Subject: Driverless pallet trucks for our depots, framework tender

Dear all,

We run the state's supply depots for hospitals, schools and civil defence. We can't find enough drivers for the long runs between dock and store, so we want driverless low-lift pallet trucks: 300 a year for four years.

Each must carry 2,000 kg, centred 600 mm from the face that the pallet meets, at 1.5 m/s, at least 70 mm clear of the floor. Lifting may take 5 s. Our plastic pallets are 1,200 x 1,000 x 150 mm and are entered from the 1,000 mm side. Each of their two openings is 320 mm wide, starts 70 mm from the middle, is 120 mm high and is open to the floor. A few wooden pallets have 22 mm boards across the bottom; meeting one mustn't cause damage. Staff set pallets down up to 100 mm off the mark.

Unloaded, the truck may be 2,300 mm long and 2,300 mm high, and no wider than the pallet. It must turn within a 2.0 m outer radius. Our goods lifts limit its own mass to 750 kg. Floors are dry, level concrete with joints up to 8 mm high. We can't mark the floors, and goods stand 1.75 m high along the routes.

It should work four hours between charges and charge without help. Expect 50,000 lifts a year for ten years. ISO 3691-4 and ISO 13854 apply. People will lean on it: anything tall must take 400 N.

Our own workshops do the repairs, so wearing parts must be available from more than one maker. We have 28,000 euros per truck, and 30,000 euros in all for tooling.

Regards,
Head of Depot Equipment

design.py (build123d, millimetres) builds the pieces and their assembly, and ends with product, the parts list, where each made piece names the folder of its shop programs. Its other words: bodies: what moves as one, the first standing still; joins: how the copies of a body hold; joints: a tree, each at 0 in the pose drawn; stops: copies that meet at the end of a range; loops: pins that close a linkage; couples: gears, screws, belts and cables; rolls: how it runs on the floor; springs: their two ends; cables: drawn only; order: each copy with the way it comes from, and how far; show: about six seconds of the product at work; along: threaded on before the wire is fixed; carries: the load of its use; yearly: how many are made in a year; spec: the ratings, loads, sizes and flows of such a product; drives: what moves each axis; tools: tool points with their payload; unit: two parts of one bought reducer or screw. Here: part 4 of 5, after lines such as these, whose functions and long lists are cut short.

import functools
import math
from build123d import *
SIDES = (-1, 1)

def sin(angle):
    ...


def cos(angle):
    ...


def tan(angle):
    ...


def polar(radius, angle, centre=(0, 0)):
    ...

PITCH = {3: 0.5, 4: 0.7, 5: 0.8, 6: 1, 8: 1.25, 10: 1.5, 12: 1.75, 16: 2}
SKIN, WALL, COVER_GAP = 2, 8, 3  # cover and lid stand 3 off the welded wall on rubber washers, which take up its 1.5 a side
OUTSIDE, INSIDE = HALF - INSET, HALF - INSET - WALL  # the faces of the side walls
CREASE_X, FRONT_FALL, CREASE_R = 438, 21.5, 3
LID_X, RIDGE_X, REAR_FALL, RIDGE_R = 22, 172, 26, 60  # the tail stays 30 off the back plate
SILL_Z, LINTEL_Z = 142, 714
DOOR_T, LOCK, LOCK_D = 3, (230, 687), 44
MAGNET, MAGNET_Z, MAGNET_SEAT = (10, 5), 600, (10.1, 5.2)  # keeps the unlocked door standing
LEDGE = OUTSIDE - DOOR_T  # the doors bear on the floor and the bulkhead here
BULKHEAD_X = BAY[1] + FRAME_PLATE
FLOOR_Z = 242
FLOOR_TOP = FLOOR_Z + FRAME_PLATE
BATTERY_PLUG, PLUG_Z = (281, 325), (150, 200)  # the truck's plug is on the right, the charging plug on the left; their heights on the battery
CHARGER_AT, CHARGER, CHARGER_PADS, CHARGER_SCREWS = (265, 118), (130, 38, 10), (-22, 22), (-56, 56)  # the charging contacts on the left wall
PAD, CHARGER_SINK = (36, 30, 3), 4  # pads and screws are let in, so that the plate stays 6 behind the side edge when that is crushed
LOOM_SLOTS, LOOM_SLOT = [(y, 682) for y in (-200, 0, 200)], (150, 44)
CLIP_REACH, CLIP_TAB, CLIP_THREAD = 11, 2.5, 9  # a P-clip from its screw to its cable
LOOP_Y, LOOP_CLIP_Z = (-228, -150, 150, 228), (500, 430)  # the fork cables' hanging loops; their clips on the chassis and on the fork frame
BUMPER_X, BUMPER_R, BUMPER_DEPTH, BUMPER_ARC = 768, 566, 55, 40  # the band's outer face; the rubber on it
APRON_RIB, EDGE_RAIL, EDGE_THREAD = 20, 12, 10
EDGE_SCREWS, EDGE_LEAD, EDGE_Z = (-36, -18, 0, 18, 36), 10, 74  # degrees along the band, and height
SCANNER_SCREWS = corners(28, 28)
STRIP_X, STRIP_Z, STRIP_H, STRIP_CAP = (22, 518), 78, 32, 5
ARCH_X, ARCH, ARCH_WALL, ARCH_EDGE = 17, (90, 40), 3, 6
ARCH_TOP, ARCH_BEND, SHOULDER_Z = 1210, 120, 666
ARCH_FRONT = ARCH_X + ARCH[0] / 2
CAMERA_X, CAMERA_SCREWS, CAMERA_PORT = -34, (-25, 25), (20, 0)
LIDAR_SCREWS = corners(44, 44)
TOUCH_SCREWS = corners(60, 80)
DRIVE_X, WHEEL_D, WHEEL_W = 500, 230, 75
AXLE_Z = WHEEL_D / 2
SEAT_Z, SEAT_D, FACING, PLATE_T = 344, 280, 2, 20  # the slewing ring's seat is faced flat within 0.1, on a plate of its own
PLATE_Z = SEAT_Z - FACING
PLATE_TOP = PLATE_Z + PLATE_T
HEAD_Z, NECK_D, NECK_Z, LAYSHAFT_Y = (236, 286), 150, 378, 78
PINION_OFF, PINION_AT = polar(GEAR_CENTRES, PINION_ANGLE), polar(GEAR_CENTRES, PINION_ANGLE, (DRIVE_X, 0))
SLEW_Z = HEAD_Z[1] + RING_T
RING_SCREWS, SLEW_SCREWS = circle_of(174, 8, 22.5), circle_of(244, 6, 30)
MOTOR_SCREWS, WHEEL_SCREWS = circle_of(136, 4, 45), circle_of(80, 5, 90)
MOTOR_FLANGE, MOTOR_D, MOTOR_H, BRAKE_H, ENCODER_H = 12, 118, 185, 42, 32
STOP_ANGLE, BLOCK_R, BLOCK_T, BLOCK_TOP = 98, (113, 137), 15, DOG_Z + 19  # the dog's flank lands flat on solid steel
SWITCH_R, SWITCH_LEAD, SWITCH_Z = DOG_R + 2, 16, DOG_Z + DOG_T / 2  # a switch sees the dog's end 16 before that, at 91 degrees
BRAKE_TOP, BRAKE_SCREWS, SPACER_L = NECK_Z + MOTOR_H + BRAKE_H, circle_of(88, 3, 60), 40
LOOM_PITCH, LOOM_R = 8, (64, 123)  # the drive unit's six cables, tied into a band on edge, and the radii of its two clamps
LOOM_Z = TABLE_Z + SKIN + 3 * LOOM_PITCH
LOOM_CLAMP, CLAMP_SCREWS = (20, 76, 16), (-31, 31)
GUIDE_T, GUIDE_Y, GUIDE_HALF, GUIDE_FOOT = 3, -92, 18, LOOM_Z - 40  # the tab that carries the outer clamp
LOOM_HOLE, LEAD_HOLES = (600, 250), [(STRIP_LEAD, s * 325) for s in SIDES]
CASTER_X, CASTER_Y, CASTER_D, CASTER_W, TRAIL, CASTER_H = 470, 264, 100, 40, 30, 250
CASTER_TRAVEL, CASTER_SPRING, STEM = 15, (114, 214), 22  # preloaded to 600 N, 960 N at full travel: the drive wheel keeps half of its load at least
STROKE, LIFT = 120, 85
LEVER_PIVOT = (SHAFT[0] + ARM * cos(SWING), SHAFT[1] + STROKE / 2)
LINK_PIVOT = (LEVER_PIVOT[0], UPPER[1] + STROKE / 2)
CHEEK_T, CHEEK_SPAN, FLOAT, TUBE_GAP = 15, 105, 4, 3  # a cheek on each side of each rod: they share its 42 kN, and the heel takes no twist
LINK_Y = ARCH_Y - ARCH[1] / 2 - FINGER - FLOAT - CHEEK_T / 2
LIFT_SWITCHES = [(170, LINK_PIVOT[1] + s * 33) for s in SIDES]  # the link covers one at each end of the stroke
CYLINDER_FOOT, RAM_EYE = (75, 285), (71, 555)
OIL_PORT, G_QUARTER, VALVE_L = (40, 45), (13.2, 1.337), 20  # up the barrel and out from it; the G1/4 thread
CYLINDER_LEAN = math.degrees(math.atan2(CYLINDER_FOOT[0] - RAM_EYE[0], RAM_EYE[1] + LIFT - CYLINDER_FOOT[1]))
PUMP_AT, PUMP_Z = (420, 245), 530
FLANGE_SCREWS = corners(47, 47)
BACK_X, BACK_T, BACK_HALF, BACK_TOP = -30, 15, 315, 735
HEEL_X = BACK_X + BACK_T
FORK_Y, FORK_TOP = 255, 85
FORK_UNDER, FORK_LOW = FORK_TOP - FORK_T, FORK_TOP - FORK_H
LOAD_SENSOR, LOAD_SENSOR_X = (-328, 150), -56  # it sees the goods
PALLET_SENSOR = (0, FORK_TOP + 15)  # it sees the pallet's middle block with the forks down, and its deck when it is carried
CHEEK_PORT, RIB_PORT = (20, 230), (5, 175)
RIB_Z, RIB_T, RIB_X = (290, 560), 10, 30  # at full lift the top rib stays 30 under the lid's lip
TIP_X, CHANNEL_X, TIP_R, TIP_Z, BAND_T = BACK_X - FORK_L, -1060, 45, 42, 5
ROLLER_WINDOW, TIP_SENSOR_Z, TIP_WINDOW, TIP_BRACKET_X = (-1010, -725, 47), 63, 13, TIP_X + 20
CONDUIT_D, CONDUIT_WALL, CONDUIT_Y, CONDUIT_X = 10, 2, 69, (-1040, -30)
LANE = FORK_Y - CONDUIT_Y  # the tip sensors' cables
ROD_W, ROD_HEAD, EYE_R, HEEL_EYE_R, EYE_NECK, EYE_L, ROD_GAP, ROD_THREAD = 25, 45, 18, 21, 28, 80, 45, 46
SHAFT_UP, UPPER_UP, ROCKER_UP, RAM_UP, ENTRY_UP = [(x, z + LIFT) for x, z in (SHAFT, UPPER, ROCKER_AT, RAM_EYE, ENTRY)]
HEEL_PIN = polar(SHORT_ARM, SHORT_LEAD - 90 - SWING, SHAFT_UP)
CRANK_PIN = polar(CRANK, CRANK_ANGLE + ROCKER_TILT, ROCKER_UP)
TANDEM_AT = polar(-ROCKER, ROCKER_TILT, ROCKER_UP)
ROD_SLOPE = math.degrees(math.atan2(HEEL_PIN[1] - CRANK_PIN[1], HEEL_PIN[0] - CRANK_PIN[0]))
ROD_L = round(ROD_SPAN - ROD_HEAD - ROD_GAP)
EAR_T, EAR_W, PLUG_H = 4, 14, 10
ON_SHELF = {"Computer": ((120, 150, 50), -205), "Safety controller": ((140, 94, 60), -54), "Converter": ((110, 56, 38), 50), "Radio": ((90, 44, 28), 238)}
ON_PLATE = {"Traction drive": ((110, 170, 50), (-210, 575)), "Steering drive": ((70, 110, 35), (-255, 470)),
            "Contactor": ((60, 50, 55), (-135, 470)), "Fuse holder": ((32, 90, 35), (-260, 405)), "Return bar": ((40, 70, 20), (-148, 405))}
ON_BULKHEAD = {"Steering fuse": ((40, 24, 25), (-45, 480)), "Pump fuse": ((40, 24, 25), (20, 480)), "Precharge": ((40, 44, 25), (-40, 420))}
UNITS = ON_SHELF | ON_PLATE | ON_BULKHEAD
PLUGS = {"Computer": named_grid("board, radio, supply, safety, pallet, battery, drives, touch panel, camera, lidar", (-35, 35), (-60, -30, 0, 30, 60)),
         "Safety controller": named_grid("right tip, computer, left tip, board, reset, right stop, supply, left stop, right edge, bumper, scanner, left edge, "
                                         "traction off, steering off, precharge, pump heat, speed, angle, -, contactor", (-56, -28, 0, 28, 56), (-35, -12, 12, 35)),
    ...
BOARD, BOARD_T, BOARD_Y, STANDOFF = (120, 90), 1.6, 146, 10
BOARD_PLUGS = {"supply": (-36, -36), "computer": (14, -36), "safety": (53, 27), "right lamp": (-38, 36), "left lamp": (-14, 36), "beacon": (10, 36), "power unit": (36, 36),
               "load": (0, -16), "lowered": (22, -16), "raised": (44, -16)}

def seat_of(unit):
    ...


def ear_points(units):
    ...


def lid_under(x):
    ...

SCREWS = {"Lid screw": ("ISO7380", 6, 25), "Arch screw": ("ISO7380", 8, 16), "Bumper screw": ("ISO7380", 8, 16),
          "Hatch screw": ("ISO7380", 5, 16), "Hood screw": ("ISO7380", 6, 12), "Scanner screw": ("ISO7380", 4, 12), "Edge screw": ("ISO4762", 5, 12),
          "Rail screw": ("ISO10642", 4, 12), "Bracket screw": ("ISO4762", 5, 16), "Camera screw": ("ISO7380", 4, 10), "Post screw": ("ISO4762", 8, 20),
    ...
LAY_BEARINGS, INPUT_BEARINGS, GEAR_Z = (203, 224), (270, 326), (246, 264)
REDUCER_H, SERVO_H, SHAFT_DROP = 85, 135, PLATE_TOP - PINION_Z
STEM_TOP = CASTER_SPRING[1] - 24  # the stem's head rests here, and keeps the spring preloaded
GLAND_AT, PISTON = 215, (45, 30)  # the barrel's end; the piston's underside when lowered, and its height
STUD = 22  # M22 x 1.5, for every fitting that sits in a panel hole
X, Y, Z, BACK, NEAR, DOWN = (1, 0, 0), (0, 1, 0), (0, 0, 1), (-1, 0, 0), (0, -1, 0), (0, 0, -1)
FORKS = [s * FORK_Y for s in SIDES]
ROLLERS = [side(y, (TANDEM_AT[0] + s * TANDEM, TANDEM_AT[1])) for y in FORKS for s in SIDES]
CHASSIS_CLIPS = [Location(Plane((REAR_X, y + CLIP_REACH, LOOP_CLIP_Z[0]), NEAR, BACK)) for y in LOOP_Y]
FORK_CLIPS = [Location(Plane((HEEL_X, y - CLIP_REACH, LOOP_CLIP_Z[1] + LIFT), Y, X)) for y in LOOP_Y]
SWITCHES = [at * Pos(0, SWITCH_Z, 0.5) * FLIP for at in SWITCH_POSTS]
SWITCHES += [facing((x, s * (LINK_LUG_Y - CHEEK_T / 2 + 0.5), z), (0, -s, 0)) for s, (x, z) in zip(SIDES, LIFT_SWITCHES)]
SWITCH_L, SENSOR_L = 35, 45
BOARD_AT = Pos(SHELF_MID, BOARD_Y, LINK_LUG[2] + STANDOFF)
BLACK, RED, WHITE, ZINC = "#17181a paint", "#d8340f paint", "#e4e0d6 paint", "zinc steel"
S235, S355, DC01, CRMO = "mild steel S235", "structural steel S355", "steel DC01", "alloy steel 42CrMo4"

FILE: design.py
MADE = {
    (S235, BLACK): ["Chassis wall", "Drive bed", "Drive plate", "Mid bulkhead", "Rear bulkhead", "Cross member", "Pillar doubler", "Battery floor", "Stop block", "Switch post", "Caster seat", "Mast bridge", "Mast gusset", "Door", "Door hook",
                    "Tip plate", "Tip band", "Sensor bracket", "Entry lug", "Conduit", "Pallet stop"],
    (S355, BLACK): ["Fork", "Fork stiffener", "Lever lug", "Link lug", "Cylinder lug", "Pivot block", "Back plate", "Fork cheek", "Inner cheek", "Link cheek", "Cross rib", "Top rib", "Ram carrier",
                    "Lever tube", "Lever hub", "Lever arm", "Upper link", "Push rod", "Rod head"],
    (DC01, RED): ["Cover wrap", "Cover deck", "Lid deck", "Lid cheek"],
    (DC01, BLACK): ["Loom table", "Loom drum", "Loom bracket", "Loom rim", "Rim bracket"],
    (DC01, WHITE): ["Front panel", "Arch bracket", "Beacon plate"],
    (DC01, "#b9bcc2 paint"): ["Hatch"],
    (S355, "#77746c paint"): ["Scanner hood"],
    (S235, WHITE): ["Hatch frame", "Bumper apron", "Bumper band", "Arch", "Arch cap", "Arch foot", "Post", "Post foot", "Post head"],
    (S355, ZINC): ["Tandem plate", "Steering dog"],
    (S235, ZINC): ["Control shelf"],
    (CRMO, "chrome"): ["Clevis pin", "Setting pin", "Link pin", "Lever pin", "Pivot pin", "Tandem pin", "Cylinder pin"],
    (CRMO, ZINC): ["Entry axle", "Roller axle", "Rod eye"],
    ("steel C45", "blackened steel"): ["Ring gear"],
    ("case-hardening steel 16MnCr5", "blackened steel"): ["Steering pinion"],
    (CRMO, BLACK): ["Rocker"],
    ("PA6", "#e8e4d4 plastic"): ["Entry roller"],
    ("aluminium 6063-T6", "aluminium"): ["Side rail"],
    ("aluminium 5052-H32", "aluminium"): ["Power plate"],
    ("galvanised steel DX51D", ZINC): ["Cable guide", "Caster shim"],
    ("FR4", "green plastic"): ["Output board"],
}


def thread(size, start, way, length, male=False, pitch=None):
    return {"male": male, "d": size, "pitch": pitch or PITCH[size], "from": list(start), "to": list(Vector(start) + Vector(way) * length)}


def bought(name, finish, grams, material="steel", **more):
    return {"bought": name, "finish": finish, "grams": grams, "material": material, **more}


def on_stud(name, finish, grams, material="plastic", more=()):
    return bought(name, finish, grams, material, threads=[thread(STUD, (0, 0, 0), DOWN, 14, True, 1.5), *more])


def barrel(name, length):
    return bought(name, "chrome", 25, "brass", threads=[thread(12, (0, 0, -0.6), DOWN, length - 6.6, True, 1)])


GEARBOX = "helical and spiral bevel drive gearbox 24:1, oil filled, wheel load 1200 kg"
TRACTION = "permanent-magnet traction motor 48 V 1500 W 3000 rpm 4.8 N m, with spring brake 24 V 12 N m, hand release and two-channel safety encoder"
STEERING = "servo motor 48 V 400 W 3000 rpm with two-channel absolute safety encoder and planetary reducer 40:1"
SLEWING, WHEEL = "four-point slewing ring 150 x 272, sealed", "polyurethane drive wheel 230 x 75"
CASTER, CYLINDER = "sprung swivel castor 100 x 40, 24 N/mm, preload 600 N, travel 15", "single-acting hydraulic cylinder 50/30 x 120, 200 bar"
POWER_UNIT = "hydraulic gear pump block 3.8 L/min, with check valve, relief valve set to 130 bar, lowering solenoid 24 V and pressure-compensated flow regulator 3.8 L/min"
CONTACTS, CAM_LOCK = "charging contact plate 48 V 60 A", "quarter-turn cam lock M22"
BUMPER, LASER, DISPLAY = "safety bumper 55 x 47 on its rail", "safety laser scanner 24 V 6 W 270 degrees", "touch panel 7 inch 24 V 8 W"
GREY, DARK, PLASTIC = "#6f747a paint", "#2a2c30 paint", "black plastic"
BOUGHT = {
    "Gear case": bought(GEARBOX, GREY, 21000, "cast iron", threads=[*(thread(8, (*p, HEAD_Z[1]), DOWN, 16.5) for p in RING_SCREWS), *(thread(6, (*p, NECK_Z), DOWN, 22) for p in MOTOR_SCREWS)]),
    "Wheel shaft": bought(GEARBOX, "steel", 4000, threads=[thread(10, (*p, 22), Z, 15) for p in WHEEL_SCREWS]),
    "Layshaft": bought(GEARBOX, "steel", 1600), "Input shaft": bought(GEARBOX, "steel", 500),
    "Shaft seal": bought(GEARBOX, "black rubber", 15), "Inner taper bearing": bought(GEARBOX, "chrome", 230), "Outer taper bearing": bought(GEARBOX, "chrome", 150),
    "Layshaft bearing": bought(GEARBOX, "chrome", 100), "Input bearing": bought(GEARBOX, "chrome", 105),
    "Wheel hub": bought(WHEEL, GREY, 5200, "cast iron"), "Wheel tyre": bought(WHEEL, "#d9a521 plastic", 1200, "polyurethane"),
    "Slewing inner ring": bought(SLEWING, "steel", 3700),
    "Slewing outer ring": bought(SLEWING, "steel", 7000, threads=[thread(12, (*p, SEAT_Z - SLEW_Z), DOWN, 28) for p in SLEW_SCREWS]),
    "Traction stator": bought(TRACTION, DARK, 8000), "Traction rotor": bought(TRACTION, "steel", 3200),
    "Brake body": bought(TRACTION, ZINC, 1700, threads=[thread(4, (-x, -y, BRAKE_H), DOWN, 10) for x, y in BRAKE_SCREWS]),
    "Brake disc": bought(TRACTION, "#5a4a3a plastic", 150), "Traction encoder": bought(TRACTION, PLASTIC, 180),
    "Steering reducer": bought(STEERING, "aluminium", 1900), "Steering stator": bought(STEERING, DARK, 1200), "Steering rotor": bought(STEERING, "steel", 550),
    "Steering shaft": bought(STEERING, "steel", 1200, threads=[thread(6, (0, 0, 0.5 - SHAFT_DROP), Z, 18)]),
    "Caster plate": bought(CASTER, ZINC, 850), "Caster swivel": bought(CASTER, ZINC, 850), "Caster spring": bought(CASTER, "blackened steel", 230, "spring steel"),
    "Caster fork": bought(CASTER, ZINC, 850), "Caster wheel": bought(CASTER, "#a82a1e plastic", 900, "polyurethane"),
    "Load roller": bought("polyurethane load roller 80 x 70 on a steel core, for 6204 bearings", "#7a1f22 plastic", 1000, "steel"),
    "Roller bearing inner": {"bought": "BEARING 6204"}, "Roller bearing outer": {"bought": "BEARING 6204"},
    "Cylinder barrel": bought(CYLINDER, DARK, 2300, threads=[thread(G_QUARTER[0], (0, OIL_PORT[0], -OIL_PORT[1]), Z, 13, pitch=G_QUARTER[1])]), "Cylinder ram": bought(CYLINDER, "chrome", 1500),
    "Burst valve": bought("hose-burst valve G1/4, shuts at 8 L/min", ZINC, 50, threads=[thread(G_QUARTER[0], (0, 0, 0), DOWN, 11, True, G_QUARTER[1])]),
    "Pump block": bought(POWER_UNIT, "aluminium", 3800, "aluminium", threads=[thread(6, (*p, s * 30), (0, 0, -s), 16) for p in FLANGE_SCREWS for s in SIDES]),
    "Pump tank": bought("oil tank 1 L with filler and breather cap", "#e6e1cf plastic", 1100, "HDPE"), "Pump motor": bought("pump motor 48 V 1200 W with thermal switch and start relay, coil 24 V", DARK, 7000),
    "Battery": bought("lithium iron phosphate battery 48 V 80 Ah, 120 A, 240 A for 30 s, with protection circuit, thermistor, CAN and a switched charging port", "#2d5f8f paint", 60000),
    "Charger block": bought(CONTACTS, PLASTIC, 80, "plastic"), "Charger pad": bought(CONTACTS, "copper", 30, "copper"),
    "Traction drive": bought("servo drive 48 V 40 A, 100 A peak, with logic supply 24 V, safe torque off and safe brake output", "#3b3f46 paint", 1500, "aluminium"),
    "Steering drive": bought("servo drive 48 V 11 A, 30 A peak, with logic supply 24 V and safe torque off", "#3b3f46 paint", 450, "aluminium"),
    "Contactor": bought("main contactor 48 V 200 A with mirror contact, coil 24 V", PLASTIC, 450, "plastic"), "Fuse holder": bought("fuse holder with fuses 200 A and 10 A", PLASTIC, 180, "plastic"),
    "Steering fuse": bought("fuse holder with slow fuse 20 A", PLASTIC, 45, "plastic"), "Pump fuse": bought("fuse holder with slow fuse 40 A", PLASTIC, 45, "plastic"),
    "Precharge": bought("precharge relay with resistor 33 ohm 50 W, coil 24 V", PLASTIC, 90, "plastic"), "Return bar": bought("insulated bus bar 250 A, four studs", PLASTIC, 160, "plastic"),
    "Computer": bought("fanless navigation computer 24 V 35 W", "aluminium", 1300, "aluminium"),
    "Safety controller": bought("two-channel safety controller 24 V 8 W, with safe speed, direction and angle monitoring", "#e8c21a plastic", 650, "plastic"),
    "Converter": bought("isolated DC-DC converter 48 V to 24 V 240 W, with remote on", "aluminium", 450, "aluminium"), "Radio": bought("wireless LAN client 24 V 4 W", "#24476b paint", 200, "aluminium"),
    "Scanner": bought(LASER, PLASTIC, 600, "plastic", threads=[thread(4, (*p, 0), DOWN, 10) for p in SCANNER_SCREWS]), "Scanner housing": bought(LASER, "#e8b81a paint", 200, "aluminium"),
    "Lidar": bought("navigation lidar 24 V 10 W 360 degrees", DARK, 1100, "aluminium", threads=[thread(8, (*p, 0), Z, 16) for p in LIDAR_SCREWS]),
    "Camera": bought("pallet depth camera 24 V 5 W", PLASTIC, 180, "aluminium", threads=[thread(4, (0, y, 0), Z, 10) for y in CAMERA_SCREWS]),
    "Touch panel": bought(DISPLAY, PLASTIC, 600, "aluminium", threads=[thread(4, (*p, 0), Z, 11) for p in TOUCH_SCREWS]), "Touch glass": bought(DISPLAY, "#c4c4bc plastic", 80, "glass"),
    "Lamp": on_stud("LED dome lamp 24 V 2 W on a stud M22x1.5", "#35e0c8 plastic", 70), "Beacon": on_stud("LED beacon with sounder 24 V 4 W on a stud M22x1.5", "#f0a018 plastic", 200),
    "Antenna": on_stud("whip antenna 2.4 and 5 GHz", PLASTIC, 90), "Stop button": on_stud("emergency stop button, two break contacts 24 V 3 A", "#c01810 plastic", 60),
    "Key switch": on_stud("key switch 24 V 10 A", "chrome", 70, "brass"), "Reset button": on_stud("push button 24 V 3 A", "chrome", 45, "brass"),
    "Door lock": on_stud(CAM_LOCK, "blackened steel", 55, "zinc"), "Lock plug": bought(CAM_LOCK, "blackened steel", 20, "zinc", threads=[thread(5, (0, 0, -DOOR_T - 17.5), Z, 10)]),
    "Door magnet": {"bought": f"MAGNET {MAGNET[0]}x{MAGNET[1]}"}, "Lid nut": {"bought": "CLINCH M6"},
    "Cover screw": bought("flanged button head screw M6x12 after ISO 7380-2", ZINC, 4, threads=[thread(6, (0, 0, 0), DOWN, 12, True)]),
    "Lock tongue": bought("cranked tongue for a cam lock", ZINC, 25),
    "Ring nut": bought("panel nut M22x1.5", ZINC, 7, threads=[thread(STUD, (0, 0, 0), Z, 4, pitch=1.5)]),
    "Limit switch": barrel("inductive proximity switch M12x1 24 V, range 6", SWITCH_L),
    "Tip sensor": barrel("safety photoelectric sensor M12x1 24 V, two monitored outputs, range 500", SENSOR_L), "Load sensor": barrel("photoelectric sensor M12x1 24 V, range 300", SENSOR_L),
    "Pallet sensor": barrel("photoelectric distance sensor M12x1 24 V with IO-Link, range 10 to 300", SENSOR_L),
    "Bumper rail": bought(BUMPER, "aluminium", 450, "aluminium", threads=[thread(5, (*polar(BUMPER_R, a), EDGE_Z), (cos(a), sin(a), 0), EDGE_THREAD) for a in EDGE_SCREWS]),
    "Bumper rubber": bought(BUMPER, "#3c3a38 rubber", 1100, "rubber"), "Side edge": bought("safety contact edge 20 x 30, switches in 4, overtravel 14", "#55565a rubber", 200, "rubber"),
    "Rail cap": bought("end stop for a contact edge's rail", "aluminium", 3, "aluminium"),
    "Cable boot": bought("cable boot for a hole of 14, wall 3", "black rubber", 4, "rubber"), "Deck grommet": bought("grommet for a hole of 14, wall 2", "black rubber", 2, "rubber"),
    "Blanking plug": bought("blanking plug for a hole of 14, wall 3", "black rubber", 5, "rubber"),
    "Cable sleeve": bought("push-in grommet for a hole of 20, 14 long", "black rubber", 3, "rubber"), "Wide sleeve": bought("push-in grommet for a hole of 36, 20 long", "black rubber", 8, "rubber"),
    "Loom clamp": bought("split strain-relief block for six cables of 5 to 7", PLASTIC, 25, "plastic"), "Slot lining": bought("edge-protection grommet strip for plate of 15, 350 long", "black rubber", 20, "rubber"),
    "Cable clip": bought("rubber-lined P-clip for a cable of 4", ZINC, 4), "Wide clip": bought("rubber-lined P-clip for a cable of 6", ZINC, 5),
    "Lid lip": bought("clip-on edge trim with a soft lip of 25, for sheet of 2, 644 long", "black rubber", 90, "rubber EPDM"),
    "Bed shim": bought("pack of shim washers 10.5x25, 1 thick", "steel", 3), "Table spacer": bought("spacer sleeve 4.3x10x40", "aluminium", 7, "aluminium"),
    "Cover washer": bought("self-adhesive EPDM washer 6.4x22x3", "black rubber", 1.3, "rubber EPDM"), "Rivet nut": bought("blind rivet nut M5, knurled, flat head", ZINC, 2, threads=[thread(5, (0, 0, -5), DOWN, 7)]),
    "Bush": bought("wrapped composite bush ISO 3547 25x28x20", "bronze", 19, "bronze"), "Link bush": bought("wrapped composite bush ISO 3547 20x23x15", "bronze", 11, "bronze"),
    "Lever bush": bought("wrapped composite bush ISO 3547 30x34x30", "bronze", 45, "bronze"), "Rod bush": bought("wrapped composite bush ISO 3547 25x28x40", "bronze", 38, "bronze"),
    "Cylinder bush": bought("wrapped composite bush ISO 3547 20x23x20", "bronze", 15, "bronze"),
    "Tandem bush": bought("wrapped composite bush ISO 3547 20x23x10", "bronze", 8, "bronze"), "Clevis circlip": bought("circlip DIN 471 25x1.2", "blackened steel", 1.9, "spring steel"),
    "Tube shim": bought("pack of shim rings DIN 988 30x42", "steel", 13), "Lug shim": bought("pack of shim rings DIN 988 25x35, 10.5 thick", "steel", 38),
    "Link shim": bought("pack of shim rings DIN 988 20x28, 3 thick", "steel", 7), "Clevis shim": bought("pack of shim rings DIN 988 25x35", "steel", 9), "Pin shim": bought("pack of shim rings DIN 988 20x28", "steel", 6),
    "Circlip": bought("circlip DIN 471 20x1.2", "blackened steel", 1.3, "spring steel"), "Shaft circlip": bought("circlip DIN 471 30x1.5", "blackened steel", 3.3, "spring steel"),
    "Spring pin": bought("spring pin ISO 8752 4x36", "blackened steel", 2.2, "spring steel"), "Roller shim": bought("shim ring DIN 988 20x28x1.5", "steel", 3.5),
    "Pinion washer": bought("shaft end washer 6.4x28x3", ZINC, 14), "Setting clip": bought("E-clip, retaining washer DIN 6799 19", "blackened steel", 6.4, "spring steel"),
    "Entry clip": {"bought": "DIN6799 8"}, "Rod nut": {"bought": "ISO4035 M16"}, "Sensor nut": {"bought": "ISO4035 M12x1"},
    "Standoff": {"bought": f"STANDOFF M3x{STANDOFF}"},  # self-clinching; its flush head is left out
    "Pallet": bought("plastic pallet 1200 x 1000", "#0d66b0 plastic", 15000, "HDPE", prop=True), "Carton": bought("carton with goods", "#d2a066 paint", 10000, "card", prop=True),
    **{name: {"bought": f"{kind} M{size}x{length}"} for name, (kind, size, length) in SCREWS.items()},
}
for name in ("Hatch screw", "Bumper screw", "Scanner screw", "Hood screw"):
    BOUGHT[name]["finish"] = ZINC
BOUGHT["Pillar screw"]["finish"] = "blackened steel"
PIECES = {name: {"folder": name.lower().replace(" ", "_"), "material": material, "finish": finish} for (material, finish), names in MADE.items() for name in names} | BOUGHT
PIECES["Push rod"]["threads"] = [thread(16, (0, 0, ROD_L), DOWN, ROD_THREAD)]
PIECES["Back plate"]["threads"] = [thread(12, (*at, 0), Z, BACK_T, pitch=1) for at in (LOAD_SENSOR, PALLET_SENSOR)]
PIECES["Switch post"]["threads"] = [thread(12, (0, SWITCH_Z, 0), Z, WALL, pitch=1)]
PIECES["Sensor bracket"]["threads"] = [thread(12, (0, TIP_SENSOR_Z, 0), Z, WALL, pitch=1)]
PIECES["Link lug"]["threads"] = [thread(12, (*at, -CHEEK_T / 2), Z, CHEEK_T, pitch=1) for at in LIFT_SWITCHES]
PIECES["Rod eye"]["threads"] = [thread(16, (EYE_L, 0, 0), BACK, EYE_L - EYE_NECK - 4, True)]


def one(*names):
    return [f"{name}-1" for name in names]


def pick(name, *numbers):
    return [f"{name}-{k}" for k in numbers]


def first(name, count):
    return pick(name, *range(1, count + 1))


def pairs(name, others, how):
    return [[name, other, how] for other in others]


# What moves as one, and how. The pins have end play and may turn in their lugs; each counts with the lugs that carry it

HANDS = {1: "right", 2: "left"}
BODIES = {
    "chassis": one("Chassis wall"),
    "drive unit": [*one("Gear case", "Shaft seal", "Inner taper bearing", "Outer taper bearing", "Ring gear", "Slewing inner ring", "Traction stator", "Brake body", "Traction encoder", "Steering dog"),
                   *first("Layshaft bearing", 2), *first("Input bearing", 2), *first("Ring screw", 8), *first("Motor screw", 4),
                   *one("Loom table", "Loom drum", "Loom bracket", "Loom clamp"), *first("Table spacer", 3), *first("Brake screw", 3), *first("Clamp screw", 2)],
    "drive wheel": [*one("Wheel shaft", "Wheel hub", "Wheel tyre"), *first("Wheel bolt", 5)],
    "layshaft": one("Layshaft"), "traction rotor": one("Traction rotor", "Input shaft", "Brake disc"),
    "steering pinion": one("Steering shaft", "Steering pinion", "Pinion washer", "Pinion screw"), "steering rotor": one("Steering rotor"),
    "barrel": one("Cylinder barrel", "Burst valve", "Cylinder bush"), "ram": ["Cylinder ram-1", "Cylinder bush-2"],
    "forks": ["Pallet-1", *first("Carton", 12),
              *one("Back plate", "Cross rib", "Top rib", "Load sensor", "Pallet sensor"), "Cylinder pin-2", *pick("Circlip", 2, 3, 4), *pick("Pin shim", 2, 3, 4), *pick("Spring pin", 9, 10),
              *(copy for name in ("Sensor nut", "Cable sleeve", "Cable clip", "Clip screw") for copy in pick(name, 5, 6, 7, 8)),
              *first("Entry lug", 4), *first("Pivot block", 4), *first("Fork stiffener", 4), *first("Tube shim", 4),
              *(copy for name in ("Fork", "Tip plate", "Tip band", "Sensor bracket", "Conduit", "Fork cheek", "Inner cheek", "Link cheek", "Ram carrier", "Tip sensor", "Entry axle", "Entry clip",
                                  "Lever pin", "Shaft circlip", "Link pin", "Pivot pin", "Pallet stop", "Link shim")
                for copy in first(name, 2))],
    "lever": ["Lever tube-1", *first("Lever hub", 2), *first("Lever arm", 4), *first("Lever bush", 4), *pick("Clevis pin", 3, 4), *pick("Clevis circlip", 3, 4), *first("Lug shim", 2),
              *first("Setting pin", 2), *first("Setting clip", 2), *pick("Clevis shim", 3, 4, 5, 6)],
}


def hinge(name, on, moves, at, axis=Y, **more):
    return {"name": name, "type": "hinge", "on": on, "moves": moves, "at": list(at), "axis": list(axis), **more}


def pin(at, y=0):
    return [at[0], y, at[1]]


JOINTS = [
    hinge("steer", "chassis", "drive unit", (DRIVE_X, 0, SLEW_Z + 19), Z, range=[-90, 90]),
    hinge("traction", "drive unit", "drive wheel", (DRIVE_X, 0, AXLE_Z)),
    hinge("layshaft", "drive unit", "layshaft", (DRIVE_X, LAYSHAFT_Y, LAY_BEARINGS[1]), Z),
    hinge("traction rotor", "drive unit", "traction rotor", (DRIVE_X, 0, NECK_Z), Z),
    hinge("steering pinion", "chassis", "steering pinion", (*PINION_AT, PLATE_Z), Z),
    hinge("steering rotor", "chassis", "steering rotor", (*PINION_AT, PLATE_TOP + REDUCER_H), Z),
    hinge("cylinder foot", "chassis", "barrel", pin(CYLINDER_FOOT)),
    {"name": "lift", "type": "slide", "on": "barrel", "moves": "ram", "at": pin(polar(GLAND_AT, 90 + CYLINDER_LEAN, CYLINDER_FOOT)),
     "axis": pin(polar(1, 90 + CYLINDER_LEAN)), "range": [-LIFT, STROKE - LIFT]},
    hinge("ram eye", "ram", "forks", pin(RAM_UP)),
    hinge("lever", "forks", "lever", pin(SHAFT_UP, FORKS[0])),
]
LOOPS = [{"between": ["lever", "chassis"], "at": pin(LEVER_PIVOT, FORKS[0]), "axis": Y}]
WHEELS = [["traction", "Wheel tyre-1"]]
END_STOPS = [{"joint": "lift", "at": end, "between": ["Cylinder ram-1", "Cylinder barrel-1"]} for end in (-LIFT, STROKE - LIFT)]
SPRINGS = []
JOINS = [
    *pairs("Chassis wall-1", [*one("Drive bed", "Mid bulkhead", "Rear bulkhead", "Cross member", "Battery floor"), *first("Pillar doubler", 2)], "weld"),  # all welds are MAG fillets, on the covers TIG and dressed flush
    *pairs("Drive bed-1", [*first("Caster seat", 2), "Mid bulkhead-1"], "weld"), *pairs("Drive plate-1", [*first("Stop block", 2), *first("Switch post", 2)], "weld"),
    *pairs("Loom table-1", one("Loom drum", "Loom bracket"), "weld"), ["Loom rim-1", "Rim bracket-1", "weld"],

    *pairs("Mid bulkhead-1", [*first("Link lug", 2), *first("Mast gusset", 2), *one("Mast bridge", "Battery floor", "Cross member")], "weld"),
    *pairs("Mast bridge-1", first("Mast gusset", 2), "weld"), *pairs("Battery floor-1", first("Lever lug", 2), "weld"),
    *pairs("Rear bulkhead-1", [*first("Cylinder lug", 2), "Battery floor-1"], "weld"),
    ["Cover wrap-1", "Cover deck-1", "weld"], *pairs("Lid deck-1", first("Lid cheek", 2), "weld"), ["Bumper apron-1", "Bumper band-1", "weld"],
    *pairs("Arch-1", [*first("Arch cap", 2), *first("Arch foot", 2)], "weld"), ["Arch bracket-1", "Beacon plate-1", "weld"], *pairs("Post-1", one("Post foot", "Post head"), "weld"),
    *pairs("Back plate-1", [*one("Cross rib", "Top rib"), *(copy for name in ("Fork", "Fork cheek", "Inner cheek", "Link cheek", "Ram carrier", "Pallet stop") for copy in first(name, 2))], "weld"),
    *pairs("Cross rib-1", [copy for name in ("Fork cheek", "Inner cheek", "Link cheek", "Ram carrier") for copy in first(name, 2)], "weld"),
    *pairs("Top rib-1", [*first("Link cheek", 2), *first("Ram carrier", 2)], "weld"), *pairs("Lever tube-1", pick("Lever arm", 2, 3), "weld"),
    *([f"Clevis pin-{k}", f"Clevis circlip-{k}", "snap"] for k in range(1, 5)),
    *([holder, f"Circlip-{k}", "snap"] for k, holder in enumerate(first("Cylinder pin", 2) + first("Link pin", 4) + pick("Tandem pin", 1, 1, 2, 2), 1)),
    *pairs("Arch-1", first("Rivet nut", 4), "crimp"), *pairs("Arch-1", [*pick("Cable boot", 1, 4), *first("Blanking plug", 2)], "snap"), *pairs("Post-1", pick("Cable boot", 2, 3), "snap"), ["Cover deck-1", "Deck grommet-1", "snap"],
    *pairs("Chassis wall-1", pick("Cable sleeve", 1, 2, 9, 10), "press"), *pairs("Drive bed-1", [*pick("Cable sleeve", 3, 4), "Wide sleeve-3"], "press"),  # all sleeves grip by ribs that are left out
    *pairs("Cross rib-1", pick("Cable sleeve", 5, 6), "press"), ["Fork cheek-1", "Cable sleeve-7", "press"], ["Inner cheek-1", "Cable sleeve-8", "press"], ["Battery floor-1", "Wide sleeve-4", "press"],
    *pairs("Mid bulkhead-1", first("Wide sleeve", 2), "press"), *pairs("Mid bulkhead-1", [*first("Slot lining", 3), *first("Door magnet", 2)], "glue"), *pairs("Chassis wall-1", first("Cover washer", 8), "glue"),
    *pairs("Control shelf-1", first("Standoff", 4), "press"), *pairs("Lid deck-1", first("Lid nut", 2), "press"), ["Lid deck-1", "Lid lip-1", "clamp"], ["Touch panel-1", "Touch glass-1", "glue"],
    ["Cylinder barrel-1", "Cylinder bush-1", "press"], ["Cylinder ram-1", "Cylinder bush-2", "press"],
    *pairs("Pallet-1", [*first("Fork", 2), *first("Carton", 6)], "rests"), *([f"Carton-{k + 6}", f"Carton-{k}", "rests"] for k in range(1, 7)),
]
for (k, hand), y in zip(HANDS.items(), FORKS):
    two, four = (2 * k - 1, 2 * k), range(4 * k - 3, 4 * k + 1)
    BODIES |= {
        f"{hand} caster": [f"Caster swivel-{k}", f"Caster spring-{k}"], f"{hand} caster fork": [f"Caster fork-{k}"], f"{hand} caster wheel": [f"Caster wheel-{k}"],
        f"{hand} entry roller": [f"Entry roller-{k}"], f"{hand} lock": [f"Lock plug-{k}", f"Lock tongue-{k}", f"Tongue screw-{k}"],
        f"{hand} link": [f"Upper link-{k}", *pick("Link bush", k, k + 2)],
        f"{hand} rod": [f"Push rod-{k}", f"Rod head-{k}", f"Rod eye-{k}", f"Rod nut-{k}", *pick("Rod bush", k, k + 2)],
        f"{hand} rocker": [f"Rocker-{k}", f"Clevis pin-{k}", f"Clevis shim-{k}", f"Clevis circlip-{k}", *pick("Bush", 2 * k + 1, 2 * k + 2), *pick("Tandem bush", *two)],
        f"{hand} tandem": [f"Tandem pin-{k}", *pick("Pin shim", 2 * k + 5, 2 * k + 6), *pick("Circlip", 2 * k + 5, 2 * k + 6), *pick("Tandem plate", *two), *pick("Roller axle", *two),
                           *pick("Roller bearing inner", *four), *pick("Roller shim", *four), *pick("Spring pin", *four)],
    }
    caster_y = math.copysign(CASTER_Y, y)
    END_STOPS += [{"joint": f"{hand} caster spring", "at": end, "between": [f"Caster fork-{k}", f"Caster swivel-{k}"]} for end in (0, CASTER_TRAVEL)]
    SPRINGS.append({"copy": f"Caster spring-{k}", "from": [f"{hand} caster", [CASTER_X, caster_y, CASTER_SPRING[1]]], "to": [f"{hand} caster fork", [CASTER_X, caster_y, CASTER_SPRING[0]]]})
    JOINTS += [
        hinge(f"{hand} caster", "chassis", f"{hand} caster", (CASTER_X, caster_y, CASTER_H - 18), Z),
        {"name": f"{hand} caster spring", "type": "slide", "on": f"{hand} caster", "moves": f"{hand} caster fork", "at": [CASTER_X, caster_y, STEM_TOP - 25], "axis": list(Z), "range": [0, CASTER_TRAVEL]},
        hinge(f"{hand} caster wheel", f"{hand} caster fork", f"{hand} caster wheel", (CASTER_X - TRAIL, caster_y, CASTER_D / 2)),
        hinge(f"{hand} lock", "chassis", f"{hand} lock", pin(LOCK, math.copysign(LEDGE - 5, y)), NEAR, range=[0, 90], holds_by=[f"Lock plug-{k}", f"Door lock-{k}"]),
        hinge(f"{hand} link", "forks", f"{hand} link", pin(UPPER_UP, math.copysign(LINK_Y, y))),
        hinge(f"{hand} rod", "lever", f"{hand} rod", pin(HEEL_PIN, y)),
        hinge(f"{hand} rocker", "forks", f"{hand} rocker", pin(ROCKER_UP, y)),
        hinge(f"{hand} tandem", f"{hand} rocker", f"{hand} tandem", pin(TANDEM_AT, y), range=[-40, 25], holds_by="load"),  # it swings freely and the floor keeps it level: 51 degrees over the lift, more on a step
        hinge(f"{hand} entry roller", "forks", f"{hand} entry roller", pin(ENTRY_UP, y)),
    ]
    LOOPS += [{"between": [f"{hand} link", "chassis"], "at": pin(LINK_PIVOT, math.copysign(LINK_Y, y)), "axis": Y},
              {"between": [f"{hand} rod", f"{hand} rocker"], "at": pin(CRANK_PIN, y), "axis": Y}]
    WHEELS.append([f"{hand} caster wheel", f"Caster wheel-{k}"])
    JOINS += [
        *pairs(f"Door-{k}", pick("Door hook", *two), "weld"), [f"Arch cap-{k}", f"Arch foot-{k}", "weld"], [f"Side rail-{k}", f"Side edge-{k}", "snap"], *pairs(f"Side rail-{k}", pick("Rail cap", k, k + 2), "glue"),
        *pairs(f"Fork-{k}", [*pick("Pivot block", *two), *pick("Fork stiffener", *two), f"Tip plate-{k}", f"Tip band-{k}", f"Conduit-{k}", f"Fork cheek-{k}", f"Inner cheek-{k}", f"Pallet stop-{k}"], "weld"),
        [f"Fork cheek-{k}", f"Fork stiffener-{3 * k - 2}", "weld"], [f"Inner cheek-{k}", f"Fork stiffener-{k + 1}", "weld"],
        *pairs(f"Lever hub-{k}", pick("Lever arm", *two), "weld"), *pairs(f"Lever hub-{k}", pick("Lever bush", *two), "press"), [f"Lever pin-{k}", f"Shaft circlip-{k}", "snap"],
        *pairs(f"Tip plate-{k}", [*pick("Entry lug", *two), f"Tip band-{k}", f"Sensor bracket-{k}"], "weld"),
        [f"Push rod-{k}", f"Rod head-{k}", "weld"], [f"Entry axle-{k}", f"Entry clip-{k}", "snap"], [f"Setting pin-{k}", f"Setting clip-{k}", "snap"],
        [f"Rod head-{k}", f"Rod bush-{k}", "press"], [f"Rod eye-{k}", f"Rod bush-{k + 2}", "press"], [f"Lever lug-{k}", f"Bush-{k}", "press"],
        *pairs(f"Rocker-{k}", [*pick("Bush", 2 * k + 1, 2 * k + 2), *pick("Tandem bush", *two)], "press"), *pairs(f"Upper link-{k}", pick("Link bush", k, k + 2), "press"),
        [f"Pivot block-{2 * k - 1}", f"Spring pin-{k + 8}", "press"],  # all spring pins are 4.5 across when free, and drawn as fitted
    ]
    for n, place in zip(two, ("rear", "front")):
        roller = f"{hand} {place} roller"
        BODIES[roller] = [f"Load roller-{n}", *pick("Roller bearing outer", 2 * n - 1, 2 * n)]
        JOINTS.append(hinge(roller, f"{hand} tandem", roller, ROLLERS[n - 1].position))
        WHEELS.append([roller, f"Load roller-{n}"])
        JOINS += [*pairs(f"Load roller-{n}", pick("Roller bearing outer", 2 * n - 1, 2 * n), "press"), *pairs(f"Roller axle-{n}", pick("Spring pin", 2 * n - 1, 2 * n), "press"),
                  [f"Tandem plate-{2 * k}", f"Spring pin-{2 * n - 1}", "press"], [f"Tandem plate-{2 * k - 1}", f"Spring pin-{2 * n}", "press"]]


# Order of assembly

def put(what, way=None, travel=None, **more):
    step = {"put": [what] if isinstance(what, str) else list(what), **more}
    return step | {"from": list(way), "travel": travel} if way else step


def group(name, *steps):
    return {"group": name, "steps": list(steps)}


def both_sides(near, far, travel, way=1):
    """From outside on both sides; with way = -1 from the middle."""
    return [put(near, (0, -way, 0), travel), put(far, (0, way, 0), travel)]


def pinned(shaft, clip, way):
    """A pin, its shim and its clip."""
    shim = clip.replace("Clevis circlip", "Clevis shim").replace("Circlip", "Pin shim")
    return [put(shaft, (0, -way, 0), 85), put(shim, (0, way, 0), 9), put(clip, (0, way, 0), 8)]


def rocker_set(k):
    """Two rollers between their plates, in the rocker, with its rod."""
    way, two, steps = 2 * k - 3, (2 * k - 1, 2 * k), []
    for n in two:
        steps.append(group(f"roller {n}", put(f"Load roller-{n}"),
                           put([f"Roller bearing inner-{2 * n - 1}", f"Roller bearing outer-{2 * n - 1}"], NEAR, 20), put([f"Roller bearing inner-{2 * n}", f"Roller bearing outer-{2 * n}"], Y, 20),
                           put(f"Roller axle-{n}", Y, 100), *both_sides(f"Roller shim-{2 * n - 1}", f"Roller shim-{2 * n}", 15)))
    along = pin(polar(1, ROD_SLOPE))
    return [*steps,
            group(f"tandem {k}", put(f"Tandem plate-{two[0]}"), put([f"@roller {n}" for n in two], Y, 20), put(f"Tandem plate-{two[1]}", Y, 20),
                  put(pick("Spring pin", *range(4 * k - 3, 4 * k + 1)), Z, 45)),
            group(f"rod eye {k}", put(f"Rod eye-{k}"), put(f"Rod bush-{k + 2}", Y, 45), put(f"Rod nut-{k}", [-v for v in along], 50)),
            group(f"rod {k}", put(f"Push rod-{k}"), put(f"Rod head-{k}", BACK, 20), put(f"Rod bush-{k}", Y, 45), put(f"@rod eye {k}", along, 45)),
            group(f"rocker {k}", put(f"Rocker-{k}"), *both_sides([f"Bush-{2 * k + 1}", f"Tandem bush-{two[0]}"], [f"Bush-{2 * k + 2}", f"Tandem bush-{two[1]}"], 25),
                  put(f"@tandem {k}", BACK, 130), put(f"Tandem pin-{k}", Y, 130),
                  *both_sides(*pick("Pin shim", 2 * k + 5, 2 * k + 6), 9), *both_sides(*pick("Circlip", 2 * k + 5, 2 * k + 6), 8),
                  put(f"@rod {k}", Z, 50), *pinned(f"Clevis pin-{k}", f"Clevis circlip-{k}", way))]


def fork_set(k):
    two = (2 * k - 1, 2 * k)
    return group(f"fork {k}", put(f"Fork-{k}"), put(pick("Pivot block", *two), DOWN, 70), put(pick("Fork stiffener", *two), DOWN, 70), put(f"Tip plate-{k}", BACK, 20),
                 put([*pick("Entry lug", *two), f"Sensor bracket-{k}"], DOWN, 30), put(f"Tip band-{k}", BACK, 130))


def door_set(k):
    """The door is hung with its key turned, and then locked."""
    out = (0, 2 * k - 3, 0)
    inward = [-v for v in out]
    return [group(f"door {k}", put(f"Door-{k}"), put(pick("Door hook", 2 * k - 1, 2 * k), inward, 30), put([f"Door lock-{k}", f"Lock plug-{k}"], out, 30), put(f"Ring nut-{k + 7}", inward, 25),
                  put(f"Lock tongue-{k}", inward, 15), put(f"Tongue screw-{k}", inward, 15)),
            put(f"@door {k}", turn={"at": [LOCK[0], out[1] * OUTSIDE, SILL_Z], "axis": [-out[1], 0, 0], "angle": 5}, path=[[0, 0, 15], [0, 60 * out[1], 0]])]


SLOPE_UP = (sin(FRONT_FALL), 0, cos(FRONT_FALL))
SLOPE_DOWN = [-v for v in SLOPE_UP]
ORDER = [
    # The chassis is welded and coated
    put("Chassis wall-1"),
    group("drive bed", put("Drive bed-1"), put(first("Caster seat", 2), DOWN, 30)), put("@drive bed", Z, 650),
    put("Mid bulkhead-1", NEAR, 730), put("Battery floor-1", NEAR, 730), put(first("Lever lug", 2), DOWN, 220),
    group("rear wall", put("Rear bulkhead-1"), put(first("Cylinder lug", 2), BACK, 30)), put("@rear wall", BACK, 140), put(first("Pillar doubler", 2), BACK, 120), put("Cross member-1", DOWN, 220),
    put(first("Link lug", 2), Z, 250), put("Mast bridge-1", Z, 70), put(first("Mast gusset", 2), X, 80), *both_sides("Bush-1", "Bush-2", 25, -1),
    put([*first("Slot lining", 3), *first("Wide sleeve", 2), *first("Cable sleeve", 2)], BACK, 25), put([*pick("Cable sleeve", 3, 4), *pick("Wide sleeve", 3, 4)], Z, 25),
    put(pick("Cable sleeve", 9, 10), NEAR, 20), *both_sides("Door magnet-1", "Door magnet-2", 10), *both_sides("Pillar screw-1", "Pillar screw-2", 12),
    put(first("Cable clip", 4), BACK, 130), put(first("Clip screw", 4), BACK, 130),
    *(put(what, path=[[-40, 0, 0], [0, 0, -170]]) for what in (["Cable clip-9", "Wide clip-1"], pick("Clip screw", 9, 10))),
    # Drive and steering; the drive plate is welded, milled and coated by itself, and shimmed level on the bed
    group("drive plate", put("Drive plate-1"), put([*first("Stop block", 2), *first("Switch post", 2)], Z, 30)),
    put(first("Bed shim", 6), Z, 20), put("@drive plate", path=[[0, 0, 340], [80, 0, 0], [0, 0, 120]]), put(first("Bed screw", 6), Z, 40),
    put(one(*ON_BULKHEAD), X, 20), put(first("Drive screw", len(ear_points(ON_PLATE | ON_BULKHEAD)))[len(ear_points(ON_PLATE)):], X, 12),
    group("drive unit", put([*one("Gear case", "Wheel shaft", "Shaft seal", "Inner taper bearing", "Outer taper bearing", "Layshaft", "Input shaft"), *first("Layshaft bearing", 2), *first("Input bearing", 2)]),
          put(one("Wheel hub", "Wheel tyre"), NEAR, 150), put(first("Wheel bolt", 5), NEAR, 60), put("Ring gear-1", Z, 100), put(one("Slewing inner ring", "Slewing outer ring"), Z, 80),
          put(first("Ring screw", 8), Z, 110)),
    put("@drive unit", DOWN, 350), put(pick("Slewing screw", 3, 4), path=[[0, 0, 70], [70, 0, 0], [0, 0, 390]]), put(pick("Slewing screw", 1, 2, 5, 6), Z, 460),
    put(one("Steering reducer", "Steering shaft", "Steering stator", "Steering rotor"), Z, 520), put(first("Reducer screw", 4), Z, 30),
    put("Steering pinion-1", DOWN, 280), put("Pinion washer-1", DOWN, 20), put("Pinion screw-1", DOWN, 25),
    put(one("Traction stator", "Traction rotor", "Brake body", "Brake disc", "Traction encoder"), Z, 460), put("Steering dog-1", X, 200), put(first("Motor screw", 4), Z, 30),
    *(put(f"{name}-{k}", (*polar(1, s * STOP_ANGLE), 0), 25) for name in ("Limit switch", "Sensor nut") for k, s in zip(HANDS, SIDES)),
    put(first("Caster shim", 2), DOWN, 220), *(put([f"Caster {part}-{k}" for part in ("plate", "swivel", "spring", "fork", "wheel")], DOWN, 220) for k in HANDS), put(first("Caster screw", 8), DOWN, 20),
    # The fork frame and its linkage; each weldment is coated before its bushes, pins and sensors go in
    *(fork_set(k) for k in HANDS), *(step for k in HANDS for step in rocker_set(k)),
    group("linkage", put("Lever tube-1"), *both_sides("Lever arm-2", "Lever arm-3", 20), *both_sides("Lever hub-1", "Lever hub-2", 30), *both_sides("Lever arm-1", "Lever arm-4", 30),
          *both_sides(pick("Lever bush", 1, 3), pick("Lever bush", 2, 4), 35),
          put(["@rocker 1", "@rocker 2"], BACK, 60), *both_sides("Setting pin-1", "Setting pin-2", 85, -1), *both_sides("Clevis shim-5", "Clevis shim-6", 10), put(first("Setting clip", 2), DOWN, 35)),
    group("fork frame", put("Back plate-1"), put(["@fork 1", "@fork 2"], DOWN, 70), put(first("Pallet stop", 2), BACK, 30), put(first("Ram carrier", 2), X, 30),
          put([*first("Fork cheek", 2), *first("Inner cheek", 2)], X, 230), put(first("Conduit", 2), X, 1050), put("Cross rib-1", X, 120), put(first("Link cheek", 2), X, 70), put("Top rib-1", Z, 180),
          put(first("Tip sensor", 2), BACK, 55), put(pick("Sensor nut", 7, 8), X, 25), put(first("Entry roller", 2), DOWN, 50), put(first("Entry axle", 2), Y, 75), put(first("Entry clip", 2), DOWN, 20),
          put(one("Load sensor", "Pallet sensor"), BACK, 50), put(pick("Sensor nut", 5, 6), BACK, 35), put(pick("Cable sleeve", 5, 6), Z, 20), put(pick("Cable sleeve", 7, 8), Y, 20),
          put(pick("Cable clip", 5, 6, 7, 8), X, 15), put(pick("Clip screw", 5, 6, 7, 8), X, 15),
          put("@linkage", DOWN, 150), put(first("Pivot pin", 2), NEAR, 180), put(pick("Spring pin", 9, 10), X, 45),
          put(first("Tube shim", 2), DOWN, 110), *both_sides("Lever pin-1", "Lever pin-2", 135, -1), *both_sides("Tube shim-3", "Tube shim-4", 10), *both_sides("Shaft circlip-1", "Shaft circlip-2", 10)),
    group("cylinder", put(one("Cylinder barrel", "Cylinder ram")), put(first("Cylinder bush", 2), NEAR, 25), put("Burst valve-1", Y, 20)), put("@cylinder", BACK, 120), *pinned("Cylinder pin-1", "Circlip-1", 1),
    put("@fork frame", BACK, 300), put(first("Lug shim", 2), DOWN, 60), *pinned("Clevis pin-3", "Clevis circlip-3", -1), *pinned("Clevis pin-4", "Clevis circlip-4", 1), *pinned("Cylinder pin-2", "Circlip-2", 1),
    *(step for k in HANDS for step in (group(f"link {k}", put(f"Upper link-{k}"), put(pick("Link bush", k, k + 2), Y, 20)), put(f"@link {k}", Z, 260),
                                       put(f"Link shim-{k}", Z, 50), put(f"Link pin-{k}", path=[[0, 44 * (2 * k - 3), 0], [-80, 0, 0]]),
                                       *(put(f"{name}-{k + 2}", path=[[0, 10 * (3 - 2 * k), 0], [40, 0, 0], [0, 0, 260]]) for name in ("Pin shim", "Circlip")),
                                       put(f"Link shim-{k + 2}", Z, 40), *pinned(f"Link pin-{k + 2}", f"Circlip-{k + 4}", 2 * k - 3))),
    *both_sides("Limit switch-3", "Limit switch-4", 20), *both_sides("Sensor nut-3", "Sensor nut-4", 25),
    # Power and control
    group("power unit", put("Pump block-1"), put("Pump motor-1", Z, 20), put(first("Flange screw", 4), Z, 25), put("Pump tank-1", DOWN, 20), put(pick("Flange screw", 5, 6, 7, 8), DOWN, 25)),
    put("@power unit", Z, 430), put(first("Pump screw", 4), X, 25),
    group("power plate", put("Power plate-1"), put(one(*ON_PLATE), X, 20), put(first("Drive screw", len(ear_points(ON_PLATE))), X, 12)),
    put("@power plate", Z, 430), put(first("Plate screw", 4), X, 20),
    group("loom table", put("Loom table-1"), put(one("Loom drum", "Loom bracket"), Z, 60), put("Loom clamp-1", Z, 70), put(first("Clamp screw", 2), Y, 25)),
    put(first("Table spacer", 3), Z, 40), put("@loom table", path=[[0, 0, 50], [45, 0, 0], [0, 0, 130]]), put(first("Brake screw", 3), Z, 55),
    group("loom rim", put("Loom rim-1"), put("Rim bracket-1", X, 20)), put("@loom rim", Z, 160), put(first("Rim screw", 2), path=[[-60, 0, 0], [0, 0, 170]]),
    put("Battery-1", NEAR, 700), *(put(pick("Battery screw", k, k + 2), path=[[0, 0, 25], [0, 70 * s, 0]]) for k, s in zip(HANDS, SIDES)),
    put(["Charger block-1", *first("Charger pad", 2)], Y, 20), put(first("Charger screw", 2), Y, 25),
    group("shelf", put("Control shelf-1"), put(first("Standoff", 4), DOWN, 15), put("Output board-1", Z, 20), put(first("Board screw", 4), Z, 10),
          put(one(*ON_SHELF), Z, 30), put(first("Unit screw", len(ear_points(ON_SHELF))), Z, 12)),
    put("@shelf", Z, 150), put(first("Shelf screw", 4), Z, 16),
    # Post, covers, bumper and arch; lid and doors go on last, as they come off first for service
    group("post", put("Post-1"), put("Post foot-1", DOWN, 20), put("Post head-1", Z, 20)), put("@post", Z, 60),
    group("guide", put("Cable guide-1"), put("Loom clamp-2", X, 20), put(pick("Clamp screw", 3, 4), X, 25)), put("@guide", Z, 180), put(first("Post screw", 4), Z, 25),
    put("Lidar-1", Z, 20), put(first("Lidar screw", 4), DOWN, 25),
    group("cover", put("Cover wrap-1"), put("Cover deck-1", Z, 30), put([*first("Lamp", 2), "Antenna-1"], Z, 25), put(first("Ring nut", 3), DOWN, 25),
          put([*first("Stop button", 2), *one("Key switch", "Reset button", "Deck grommet")], SLOPE_UP, 45), put(pick("Ring nut", 4, 5, 6, 7), SLOPE_DOWN, 40),
          put(one("Touch panel", "Touch glass"), SLOPE_UP, 20), put(first("Touch panel screw", 4), SLOPE_DOWN, 15)),
    *both_sides(pick("Cover washer", 1, 2, 3, 7), pick("Cover washer", 4, 5, 6, 8), 10), put("@cover", X, 340), *both_sides(pick("Cover screw", 1, 2, 3), pick("Cover screw", 4, 5, 6), 15),
    put("Front panel-1", X, 20), put("Hatch-1", X, 20), put("Hatch frame-1", X, 20), put(first("Hatch screw", 6), X, 20),
    group("bumper", put("Bumper apron-1"), put("Bumper band-1", X, 30), put(one("Bumper rail", "Bumper rubber"), X, 60),
          *(put(f"Edge screw-{k + 1}", (-cos(a), -sin(a), 0), 15) for k, a in enumerate(EDGE_SCREWS))),
    put("@bumper", X, 60), put(first("Bumper screw", 4), X, 16),
    put("Scanner hood-1", X, 20), put(first("Hood screw", 2), X, 16), put(one("Scanner", "Scanner housing"), X, 100), put(first("Scanner screw", 4), Z, 15),
    *both_sides("Side rail-1", "Side rail-2", 20), *both_sides(pick("Rail screw", 1, 2, 3), pick("Rail screw", 4, 5, 6), 20), *both_sides("Side edge-1", "Side edge-2", 20),
    put(first("Rail cap", 2), BACK, 10), put(pick("Rail cap", 3, 4), X, 10),
    group("bracket", put("Arch bracket-1"), put("Beacon plate-1", Z, 20), put("Beacon-1", Z, 25), put("Ring nut-10", DOWN, 25)),
    group("arch", put("Arch-1"), put(first("Arch cap", 2), DOWN, 20), *both_sides("Arch foot-1", "Arch foot-2", 20), put(first("Rivet nut", 4), Z, 15), put("@bracket", Z, 20), put([*first("Bracket screw", 4), "Cable boot-4"], Z, 20),
          put("Camera-1", BACK, 50), put(first("Camera screw", 2), DOWN, 15), put(["Cable boot-1", *first("Blanking plug", 2)], X, 12)),
    put("@arch", Z, 330), *both_sides(pick("Arch screw", 1, 2, 3), pick("Arch screw", 4, 5, 6), 20), put(pick("Cable boot", 2, 3), BACK, 12),
    group("lid", put("Lid deck-1"), *both_sides("Lid cheek-1", "Lid cheek-2", 20), put(first("Lid nut", 2), X, 10), put("Lid lip-1", pin(polar(-1, REAR_FALL)), 15)),
    put("@lid", turn={"at": [ARCH_FRONT + 1, 0, lid_under(ARCH_FRONT + 2) + 3], "axis": list(NEAR), "angle": 45}, path=[[0, 0, 125], [25, 0, 0], [0, -800, 0]]),
    put(first("Lid screw", 2), BACK, 30), *both_sides("Cover screw-7", "Cover screw-8", 15), *door_set(1), *door_set(2),
    put("Pallet-1", Z, 130), put(first("Carton", 6), Z, 30), put(pick("Carton", *range(7, 13)), Z, 30),
]


def cable(diameter, colour, *way):
    """A cable through the corners of its way, bent on 3.5 diameters. A body's name hands the corners after it to that body."""
    bodies, points, body = [], [], "chassis"
    for stop in way:
        if isinstance(stop, str):
            body = stop
        else:
            bodies.append(body)
            points.append(Vector(stop))
    runs = [b - a for a, b in zip(points, points[1:])]
    legs = [0, *(3.5 * diameter * tan(a.get_angle(b) / 2) for a, b in zip(runs, runs[1:])), 0]
    through = []
    for k, run in enumerate(runs):
        heading, spare = run.normalized(), run.length - legs[k] - legs[k + 1]
        share = min(run.length / (legs[k] + legs[k + 1] or 1), 1)
        ends = [(bodies[k], points[k] + heading * legs[k] * share), (bodies[k + 1], points[k + 1] - heading * legs[k + 1] * share)]
        ends = ends if spare > 3 else ends[-1:] if k == len(runs) - 1 else ends[:1]
        through += [[owner, [round(v, 1) for v in point], [round(v, 3) for v in heading]] for owner, point in ends]
    return {"d": diameter, "finish": f"{colour} rubber", "through": through}


def lead(at, start, out):
    """A plug's face, and the first corner straight out from it."""
    return [(at * Pos(0, 0, z)).position for z in (start, start + out)]


def plug(unit, name, out=35):
    return lead(seat_of(unit) * Pos(PLUGS[unit][name]), UNITS[unit][0][2] + PLUG_H, out)


def header(name, out=75):
    return lead(BOARD_AT * Pos(BOARD_PLUGS[name]), BOARD_T, out)


def into(corners):
    return corners[::-1]


SLOT_Z = LOOM_SLOTS[0][1] + 12


def slot(y, high=760):
    """From above the shelf to the mouth of a slot in the bulkhead."""
    return [(290, y, high), (308, y, SLOT_Z)]


def through_slot(y, x, high=760):
    return [*slot(y, high), (x, y, SLOT_Z)]


def over(y, high=754):
    """Over the bulkhead, under the deck."""
    return [(295, y, high), (BULKHEAD_X + 12, y, high)]


# The spiral between its clamps, as (body, angle, radius, how steeply it opens): 1 1/3 turns, 800 long, standing on the table. Steered right it winds on to the drum;
# steered more than 50 degrees left it lies against the rim, 22 short of the front wall. Its cables are chain grade, bend on 7 diameters at least, and none twists.
SPIRAL = [("drive unit", 140, 76, 14), ("drive unit", 180, 90, 12), ("drive unit", 215, 100, 7), ("chassis", 345, 100, -4), ("chassis", 405, 92, -6), ("chassis", 450, 84, -6),
          ("chassis", 495, 84, 7), ("chassis", 540, 105, 25)]


def round_the_motor(k, diameter, colour, start, *end):
    """Cable k of the band: up from its terminal, through the inner clamp, round the spiral, through the outer clamp and on."""
    z, (x, y, foot), rear = LOOM_Z + (k - 2.5) * LOOM_PITCH, start, DRIVE_X - LOOM_R[1]
    inner = cable(diameter, colour, "drive unit", (DRIVE_X + x, y, foot), (DRIVE_X + x, y, z), (DRIVE_X + 62, 38, z), (DRIVE_X + 36, LOOM_R[0], z), (DRIVE_X - LOOM_CLAMP[0] / 2, LOOM_R[0], z))
    turns = [[body, [round(v, 1) for v in (*polar(radius, angle, (DRIVE_X, 0)), z)], [round(v, 3) for v in (*polar(1, angle + 90 - lean), 0)]] for body, angle, radius, lean in SPIRAL]
    outer = cable(diameter, colour, (rear, GUIDE_Y + LOOM_CLAMP[0] / 2, z), (rear, GUIDE_Y - 36, z), *[p if len(p) == 3 else (*p, z) for p in map(tuple, end)])
    return inner | {"through": inner["through"] + turns + outer["through"]}


def down_to(unit, name, out):
    """Level to above a plug on the power plate, then down and into it."""
    face, corner = plug(unit, name, out)
    return [(corner.X, corner.Y), corner, face]


def from_slot(y, unit, name, out):
    above, *rest = down_to(unit, name, out)
    return [*through_slot(y, BULKHEAD_X + 25), (*above, SLOT_Z), *rest]


def in_clip(at, size, *alongs):
    """Points on the line through a P-clip."""
    return [(at * Pos(CLIP_REACH, along, size / 2 + CLIP_TAB)).position for along in alongs]


def to_forks(k, colour, start, end):
    """Off the shelf to its clip, through a hanging loop to the clip on the back plate, over and down through the rib."""
    fixed, moving = [sorted(in_clip(clips[k], 4, -12, 12), key=lambda p: p.Z) for clips in (CHASSIS_CLIPS, FORK_CLIPS)]
    rib = Vector(RIB_PORT[0] + 5 * (abs(LOOP_Y[k]) > RIB_PORT[1]), math.copysign(RIB_PORT[1], LOOP_Y[k]), LIFT + RIB_Z[0] - 30)
    crest = moving[1].Z + 25
    before = cable(4, colour, *start, (fixed[0].X, LOOP_Y[k], 725), fixed[0])
    after = cable(4, colour, "forks", moving[0], (moving[0].X, LOOP_Y[k], crest), (rib.X, rib.Y, crest), rib, *end)
    return before | {"through": before["through"] + after["through"]}


def to_tip(s):
    """Down the back plate, and along the conduit."""
    z, tip = LIFT + FORK_UNDER - CONDUIT_D / 2, (s * FORK_Y, TIP_SENSOR_Z + LIFT)
    return [(HEEL_X + 7, s * LANE, z + 110), (HEEL_X + 7, s * LANE, z), (CONDUIT_X[0] - 18, s * LANE, z), (CONDUIT_X[0] - 40, *tip), (TIP_X + 2 + SENSOR_L, *tip)]


def to_side_edge(s):
    x, y = LEAD_HOLES[s > 0]
    return [*through_slot(s * 264, x - 8), (x - 8, s * 340, 664), (x - 8, s * 340, 420), (x, y, 385), (x, y, STRIP_Z), (x, s * (OUTSIDE + 4), STRIP_Z)]


def to_lift_switch(k):
    s = SIDES[k]
    return [(160, s * 330, 745), *into(lead(SWITCHES[k + 2], -SWITCH_L, -14))]


def from_battery(dx, dy, high):
    x, y = BATTERY_PLUG[0] + dx, dy - BATTERY_PLUG[1]
    return [(x, y, FLOOR_TOP + PLUG_Z[1]), (x, y, high)]


def to_charger(k):
    pad, (x, y), z = CHARGER_AT[0] + CHARGER_PADS[k], BATTERY_PLUG, CHARGER_AT[1]
    x += 6 * SIDES[k]
    return [(x, y, FLOOR_TOP + PLUG_Z[0]), (x, y, FLOOR_Z - 25), (pad, y - 10, z + 55), (pad, y - 10, z), (pad, OUTSIDE + CHARGER[2] - PAD[2], z)]


RELAY_Y, RELAY_Z = PUMP_AT[1] - 88, PUMP_Z + 135
SERVO_X, SERVO_Y = PINION_AT[0] - 30, PINION_AT[1]
ARCH_MID = ARCH_TOP - ARCH[1] / 2
TERMINALS_Z, ENCODER_TOP = NECK_Z + 175, BRAKE_TOP + ENCODER_H
SAFETY = "Safety controller"
